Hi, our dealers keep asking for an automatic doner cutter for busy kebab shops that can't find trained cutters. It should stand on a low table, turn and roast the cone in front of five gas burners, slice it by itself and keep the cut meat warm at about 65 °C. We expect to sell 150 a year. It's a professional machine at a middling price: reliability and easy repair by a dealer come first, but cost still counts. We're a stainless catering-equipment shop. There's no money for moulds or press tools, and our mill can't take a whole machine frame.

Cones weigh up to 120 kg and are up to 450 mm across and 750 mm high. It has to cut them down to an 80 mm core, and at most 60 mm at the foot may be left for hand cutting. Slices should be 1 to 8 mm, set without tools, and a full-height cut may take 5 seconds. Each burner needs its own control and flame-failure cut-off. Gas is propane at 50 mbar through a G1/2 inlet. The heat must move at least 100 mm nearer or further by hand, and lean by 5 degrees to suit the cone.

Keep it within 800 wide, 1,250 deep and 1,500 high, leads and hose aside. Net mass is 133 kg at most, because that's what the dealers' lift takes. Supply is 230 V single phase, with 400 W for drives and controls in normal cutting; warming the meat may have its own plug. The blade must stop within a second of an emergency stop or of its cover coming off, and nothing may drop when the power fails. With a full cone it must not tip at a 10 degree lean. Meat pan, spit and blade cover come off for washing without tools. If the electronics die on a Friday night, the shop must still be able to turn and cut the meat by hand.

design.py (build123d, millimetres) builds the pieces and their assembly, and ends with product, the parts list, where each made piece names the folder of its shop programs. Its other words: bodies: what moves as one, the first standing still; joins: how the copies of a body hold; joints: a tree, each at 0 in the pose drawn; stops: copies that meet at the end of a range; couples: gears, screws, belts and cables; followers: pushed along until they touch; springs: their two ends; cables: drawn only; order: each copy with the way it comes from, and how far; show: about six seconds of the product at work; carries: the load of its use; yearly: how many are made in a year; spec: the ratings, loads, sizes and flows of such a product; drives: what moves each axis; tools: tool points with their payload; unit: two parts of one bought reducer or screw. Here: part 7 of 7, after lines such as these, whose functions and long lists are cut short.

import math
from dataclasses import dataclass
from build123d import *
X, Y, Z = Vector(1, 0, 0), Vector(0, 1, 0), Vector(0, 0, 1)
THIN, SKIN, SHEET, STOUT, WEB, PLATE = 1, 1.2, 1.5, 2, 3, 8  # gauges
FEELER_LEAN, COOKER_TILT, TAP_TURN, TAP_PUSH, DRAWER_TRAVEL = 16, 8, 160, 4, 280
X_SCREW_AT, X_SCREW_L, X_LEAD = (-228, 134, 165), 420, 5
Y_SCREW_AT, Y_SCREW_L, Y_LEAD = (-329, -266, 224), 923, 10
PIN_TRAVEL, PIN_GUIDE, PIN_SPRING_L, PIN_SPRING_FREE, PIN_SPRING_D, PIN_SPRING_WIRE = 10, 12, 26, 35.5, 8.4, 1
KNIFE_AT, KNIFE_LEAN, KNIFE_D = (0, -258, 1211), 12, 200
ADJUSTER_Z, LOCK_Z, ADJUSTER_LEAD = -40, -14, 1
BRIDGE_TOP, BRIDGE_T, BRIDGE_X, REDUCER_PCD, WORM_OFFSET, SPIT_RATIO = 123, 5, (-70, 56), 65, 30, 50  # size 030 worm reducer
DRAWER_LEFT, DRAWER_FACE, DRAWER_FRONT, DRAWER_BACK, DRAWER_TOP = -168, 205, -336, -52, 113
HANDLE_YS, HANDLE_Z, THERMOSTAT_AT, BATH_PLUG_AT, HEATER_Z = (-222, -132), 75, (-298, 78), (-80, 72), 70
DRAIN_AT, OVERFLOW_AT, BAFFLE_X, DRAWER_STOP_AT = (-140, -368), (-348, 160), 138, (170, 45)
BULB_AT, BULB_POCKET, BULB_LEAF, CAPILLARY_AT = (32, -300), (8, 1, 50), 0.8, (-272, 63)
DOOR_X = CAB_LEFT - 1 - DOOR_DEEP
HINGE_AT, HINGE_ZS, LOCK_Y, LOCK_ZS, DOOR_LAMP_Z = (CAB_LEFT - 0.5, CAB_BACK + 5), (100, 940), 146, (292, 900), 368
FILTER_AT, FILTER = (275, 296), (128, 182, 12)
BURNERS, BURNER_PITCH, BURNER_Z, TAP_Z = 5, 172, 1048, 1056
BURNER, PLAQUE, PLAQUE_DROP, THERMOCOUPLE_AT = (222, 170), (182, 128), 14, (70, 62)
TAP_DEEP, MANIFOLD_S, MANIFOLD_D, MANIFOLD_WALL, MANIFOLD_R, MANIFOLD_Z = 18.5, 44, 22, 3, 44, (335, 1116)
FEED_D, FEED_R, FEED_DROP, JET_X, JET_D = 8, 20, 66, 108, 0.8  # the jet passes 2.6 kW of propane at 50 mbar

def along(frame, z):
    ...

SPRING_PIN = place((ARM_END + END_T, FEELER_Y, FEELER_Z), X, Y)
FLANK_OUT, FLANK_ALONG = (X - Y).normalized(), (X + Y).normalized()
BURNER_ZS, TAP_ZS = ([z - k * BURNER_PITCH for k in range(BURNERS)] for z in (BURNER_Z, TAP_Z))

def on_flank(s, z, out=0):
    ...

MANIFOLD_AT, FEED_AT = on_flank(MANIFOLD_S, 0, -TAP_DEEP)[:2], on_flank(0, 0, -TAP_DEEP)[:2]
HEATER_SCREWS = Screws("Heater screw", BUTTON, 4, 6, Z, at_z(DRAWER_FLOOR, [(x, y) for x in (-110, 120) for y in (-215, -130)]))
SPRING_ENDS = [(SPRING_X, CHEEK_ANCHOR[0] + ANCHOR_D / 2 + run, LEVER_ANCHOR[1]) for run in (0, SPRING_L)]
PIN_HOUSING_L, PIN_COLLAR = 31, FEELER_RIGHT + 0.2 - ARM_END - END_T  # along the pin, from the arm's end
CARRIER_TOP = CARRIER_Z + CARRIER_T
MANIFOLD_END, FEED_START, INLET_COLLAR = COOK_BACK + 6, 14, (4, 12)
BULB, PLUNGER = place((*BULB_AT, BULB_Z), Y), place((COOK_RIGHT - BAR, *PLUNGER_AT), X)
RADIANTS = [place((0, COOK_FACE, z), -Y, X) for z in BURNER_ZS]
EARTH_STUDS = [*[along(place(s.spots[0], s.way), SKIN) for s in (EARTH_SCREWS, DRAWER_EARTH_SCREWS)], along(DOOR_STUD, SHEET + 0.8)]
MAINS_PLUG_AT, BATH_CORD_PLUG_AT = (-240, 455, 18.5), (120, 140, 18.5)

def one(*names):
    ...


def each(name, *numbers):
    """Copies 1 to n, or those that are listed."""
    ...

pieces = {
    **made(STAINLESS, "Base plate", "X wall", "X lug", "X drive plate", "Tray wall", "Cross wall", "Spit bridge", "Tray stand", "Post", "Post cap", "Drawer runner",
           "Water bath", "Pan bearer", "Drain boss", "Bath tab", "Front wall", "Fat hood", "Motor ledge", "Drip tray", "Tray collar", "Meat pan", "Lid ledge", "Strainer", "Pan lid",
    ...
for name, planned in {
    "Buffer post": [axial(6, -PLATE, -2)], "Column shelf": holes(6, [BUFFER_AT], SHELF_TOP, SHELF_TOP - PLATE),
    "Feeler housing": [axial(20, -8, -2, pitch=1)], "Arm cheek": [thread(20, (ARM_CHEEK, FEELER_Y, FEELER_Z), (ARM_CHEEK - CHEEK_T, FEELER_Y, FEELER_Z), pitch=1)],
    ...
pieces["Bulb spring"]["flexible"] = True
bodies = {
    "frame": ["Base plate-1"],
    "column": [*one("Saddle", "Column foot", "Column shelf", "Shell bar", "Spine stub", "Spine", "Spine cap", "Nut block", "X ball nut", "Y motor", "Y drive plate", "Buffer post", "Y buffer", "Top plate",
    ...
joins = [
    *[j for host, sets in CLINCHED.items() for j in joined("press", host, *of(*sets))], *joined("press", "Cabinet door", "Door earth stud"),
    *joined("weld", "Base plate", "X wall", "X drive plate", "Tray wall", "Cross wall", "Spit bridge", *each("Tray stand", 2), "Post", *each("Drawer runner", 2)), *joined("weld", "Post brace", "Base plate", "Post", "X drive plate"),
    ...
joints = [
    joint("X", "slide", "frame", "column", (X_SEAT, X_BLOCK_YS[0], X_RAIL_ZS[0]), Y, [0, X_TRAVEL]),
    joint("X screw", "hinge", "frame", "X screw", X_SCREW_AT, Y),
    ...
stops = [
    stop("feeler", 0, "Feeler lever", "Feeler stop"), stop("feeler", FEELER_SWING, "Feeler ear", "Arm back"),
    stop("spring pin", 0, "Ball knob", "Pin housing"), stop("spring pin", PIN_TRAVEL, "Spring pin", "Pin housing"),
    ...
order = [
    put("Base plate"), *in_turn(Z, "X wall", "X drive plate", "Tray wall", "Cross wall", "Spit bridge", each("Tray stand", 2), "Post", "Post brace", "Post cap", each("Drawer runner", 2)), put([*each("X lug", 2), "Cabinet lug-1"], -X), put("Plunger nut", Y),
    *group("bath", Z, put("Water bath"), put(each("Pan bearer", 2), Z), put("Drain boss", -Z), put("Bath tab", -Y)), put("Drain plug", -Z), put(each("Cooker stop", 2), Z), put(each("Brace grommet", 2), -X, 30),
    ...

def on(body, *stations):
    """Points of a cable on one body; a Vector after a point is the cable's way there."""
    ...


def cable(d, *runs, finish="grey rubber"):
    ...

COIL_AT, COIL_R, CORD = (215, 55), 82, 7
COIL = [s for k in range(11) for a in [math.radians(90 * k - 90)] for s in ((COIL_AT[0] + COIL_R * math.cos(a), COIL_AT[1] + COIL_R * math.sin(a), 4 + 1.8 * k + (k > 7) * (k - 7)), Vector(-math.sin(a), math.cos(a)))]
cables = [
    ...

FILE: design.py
    cable(3, on("door", (DOOR_X + 14, FILTER_AT[0] - 40, FILTER_AT[1] + 30), -Y, (DOOR_X + 40, 185, 355), (DOOR_X + 48, LOCK_Y + 12, DOOR_LAMP_Z), -Y, (DOOR_X + 36, LOCK_Y, DOOR_LAMP_Z), -X)),
    cable(CORD, on("drawer", (DRAWER_FACE - 17, THERMOSTAT_AT[0] + 8, 72), -X, (164, -266, 68), Y, (172, -170, 66), Y, (168, -104, 68), Y, (DRAWER_FACE - 10, *BATH_PLUG_AT), X, (DRAWER_FACE + 25, *BATH_PLUG_AT), X,
                   (250, -76, 46), (222, -60, 12), (186, -44, 4), *COIL, (BATH_CORD_PLUG_AT[0] + 40, *BATH_CORD_PLUG_AT[1:]), -X), finish="black rubber"),
    cable(2.5, on("drawer", (DRAWER_FACE - 17, THERMOSTAT_AT[0] - 7, 66), -X, tuple((EARTH_STUDS[1] * Pos(0, 0, 3.6)).position + X * 4), -X), finish="#9ab820 rubber"),
    *[cable(2.5, on("drawer", (DRAWER_FACE - 17, THERMOSTAT_AT[0] - dy, 78), -X, (174 + dy / 2, -268, 76), (178, y - 14, HEATER_Z + 5), Y, (HEATER_SCREWS.spots[-1][0] + 40, y, HEATER_Z), -X))
      for dy, (_, y, _) in zip((2, 10), HEATER_SCREWS.spots)],
    cable(1.2, on("drawer", tuple(along(BULB, 30).position), Y, (BULB_AT[0] + 16, -262, 74), X, (BAFFLE_X - 8, *CAPILLARY_AT), X, (BAFFLE_X + 8, *CAPILLARY_AT), X, (DRAWER_FACE - 17, THERMOSTAT_AT[0] + 15, 65), X), finish="copper"),  # the capillary
    *[cable(2, on("cooker", tuple((radiant * Pos(*THERMOCOUPLE_AT, -22)).position), Y, (90, 440, z + 56), (128, 452, z + 18), on_flank(0, z, -60), FLANK_OUT), finish="copper") for radiant, z in zip(RADIANTS, TAP_ZS)],
]

product = {
    "name": "Doner robot with five gas radiants",
    "yearly": 150,
    "pieces": pieces, "bodies": bodies, "joins": joins, "joints": joints, "stops": stops,
    "couples": [
        {"follows": "X screw", "drive": "X", "ratio": -360 / X_LEAD, "between": one("X ball screw", "X ball nut"), "unit": True},
        {"follows": "Y screw", "drive": "Y", "ratio": -360 / Y_LEAD, "between": one("Y ball screw", "Y ball nut"), "unit": True},
        {"follows": "worm", "drive": "spit", "ratio": SPIT_RATIO, "between": one("Reducer worm", "Reducer wheel"), "unit": True},
        {"follows": "slice", "drive": "thickness screw", "ratio": ADJUSTER_LEAD / 360, "between": one("Adjuster nut", "Thickness screw")},
    ],
    "followers": [{"joint": "cooker tilt", "between": one("Tilt knob", "Tilt pad"), "toward": 1}, {"joint": "detent", "between": one("Detent ball", "Side bar"), "toward": 1}],
    "springs": [
        {"copy": "Feeler spring-1", "from": ["arm", list(SPRING_ENDS[0])], "to": ["feeler", list(SPRING_ENDS[1])]},
        {"copy": "Pin spring-1", "from": ["spring pin", list(along(SPRING_PIN, PIN_COLLAR + PIN_GUIDE).position)], "to": ["arm", list(along(SPRING_PIN, PIN_COLLAR + PIN_GUIDE + PIN_SPRING_L).position)]},
    ],
    "drives": [
        {"joint": "X", "by": one("X motor", "X motor rotor"), "rated": 600, "peak": 1200, "speed": 80},
        {"joint": "Y", "by": one("Y motor", "Y motor rotor"), "rated": 330, "peak": 900, "speed": 250, "brake": True},
        {"joint": "knife", "by": one("Knife motor", "Knife motor rotor"), "rated": 0.64, "peak": 1.9, "speed": 12000},
        {"joint": "spit", "by": one("Spit motor", "Spit motor rotor"), "rated": 20, "peak": 30, "speed": 60},
    ],
    "tools": [{"on": "Knife-1", "at": list(KNIFE_AT), "payload_kg": 2},  # the feed force, which acts through the spindle
              {"on": "Meat plate-1", "at": [0, 0, CARRIER_TOP + WEB], "payload_kg": 120}],
    "carries": [{"on": ["Meat plate-1"], "newtons": 1180}],
    "cables": cables, "order": order,
    "show": [
        {"move": {"X": 60, "knife": 720, "feeler": FEELER_LEAN}, "seconds": 1},
        {"move": {"Y": -740, "X": 130, "knife": 3600, "feeler": FEELER_LEAN}, "seconds": 2.5, "steady": True},
        {"move": {"X": 20, "knife": 4320, "feeler": 0}, "seconds": 0.8},
        {"move": {"Y": 0, "X": 0, "spit": 90, "knife": 5760}, "seconds": 2},
    ],
    "spec": {"grams": 133000, "size": [None, None, 1320], "volts": 230, "watts": 400, "mates": [["Gas inlet-1", "G1/2"]], "hot": {"Bath heater-1": 500, **dict.fromkeys(each("Ceramic plaque", BURNERS), 850)},
             "flows": [{"of": "gas", "bar": 0.05, "in": [MANIFOLD_AT[0], MANIFOLD_END + 20, MANIFOLD_Z[1]], "out": [JET_X + 4, FEED_AT[1], TAP_ZS[0] - FEED_DROP], "open": {"tap 1": 0}, "shut": {"tap 1": 90}, "bore": 3}]},
}
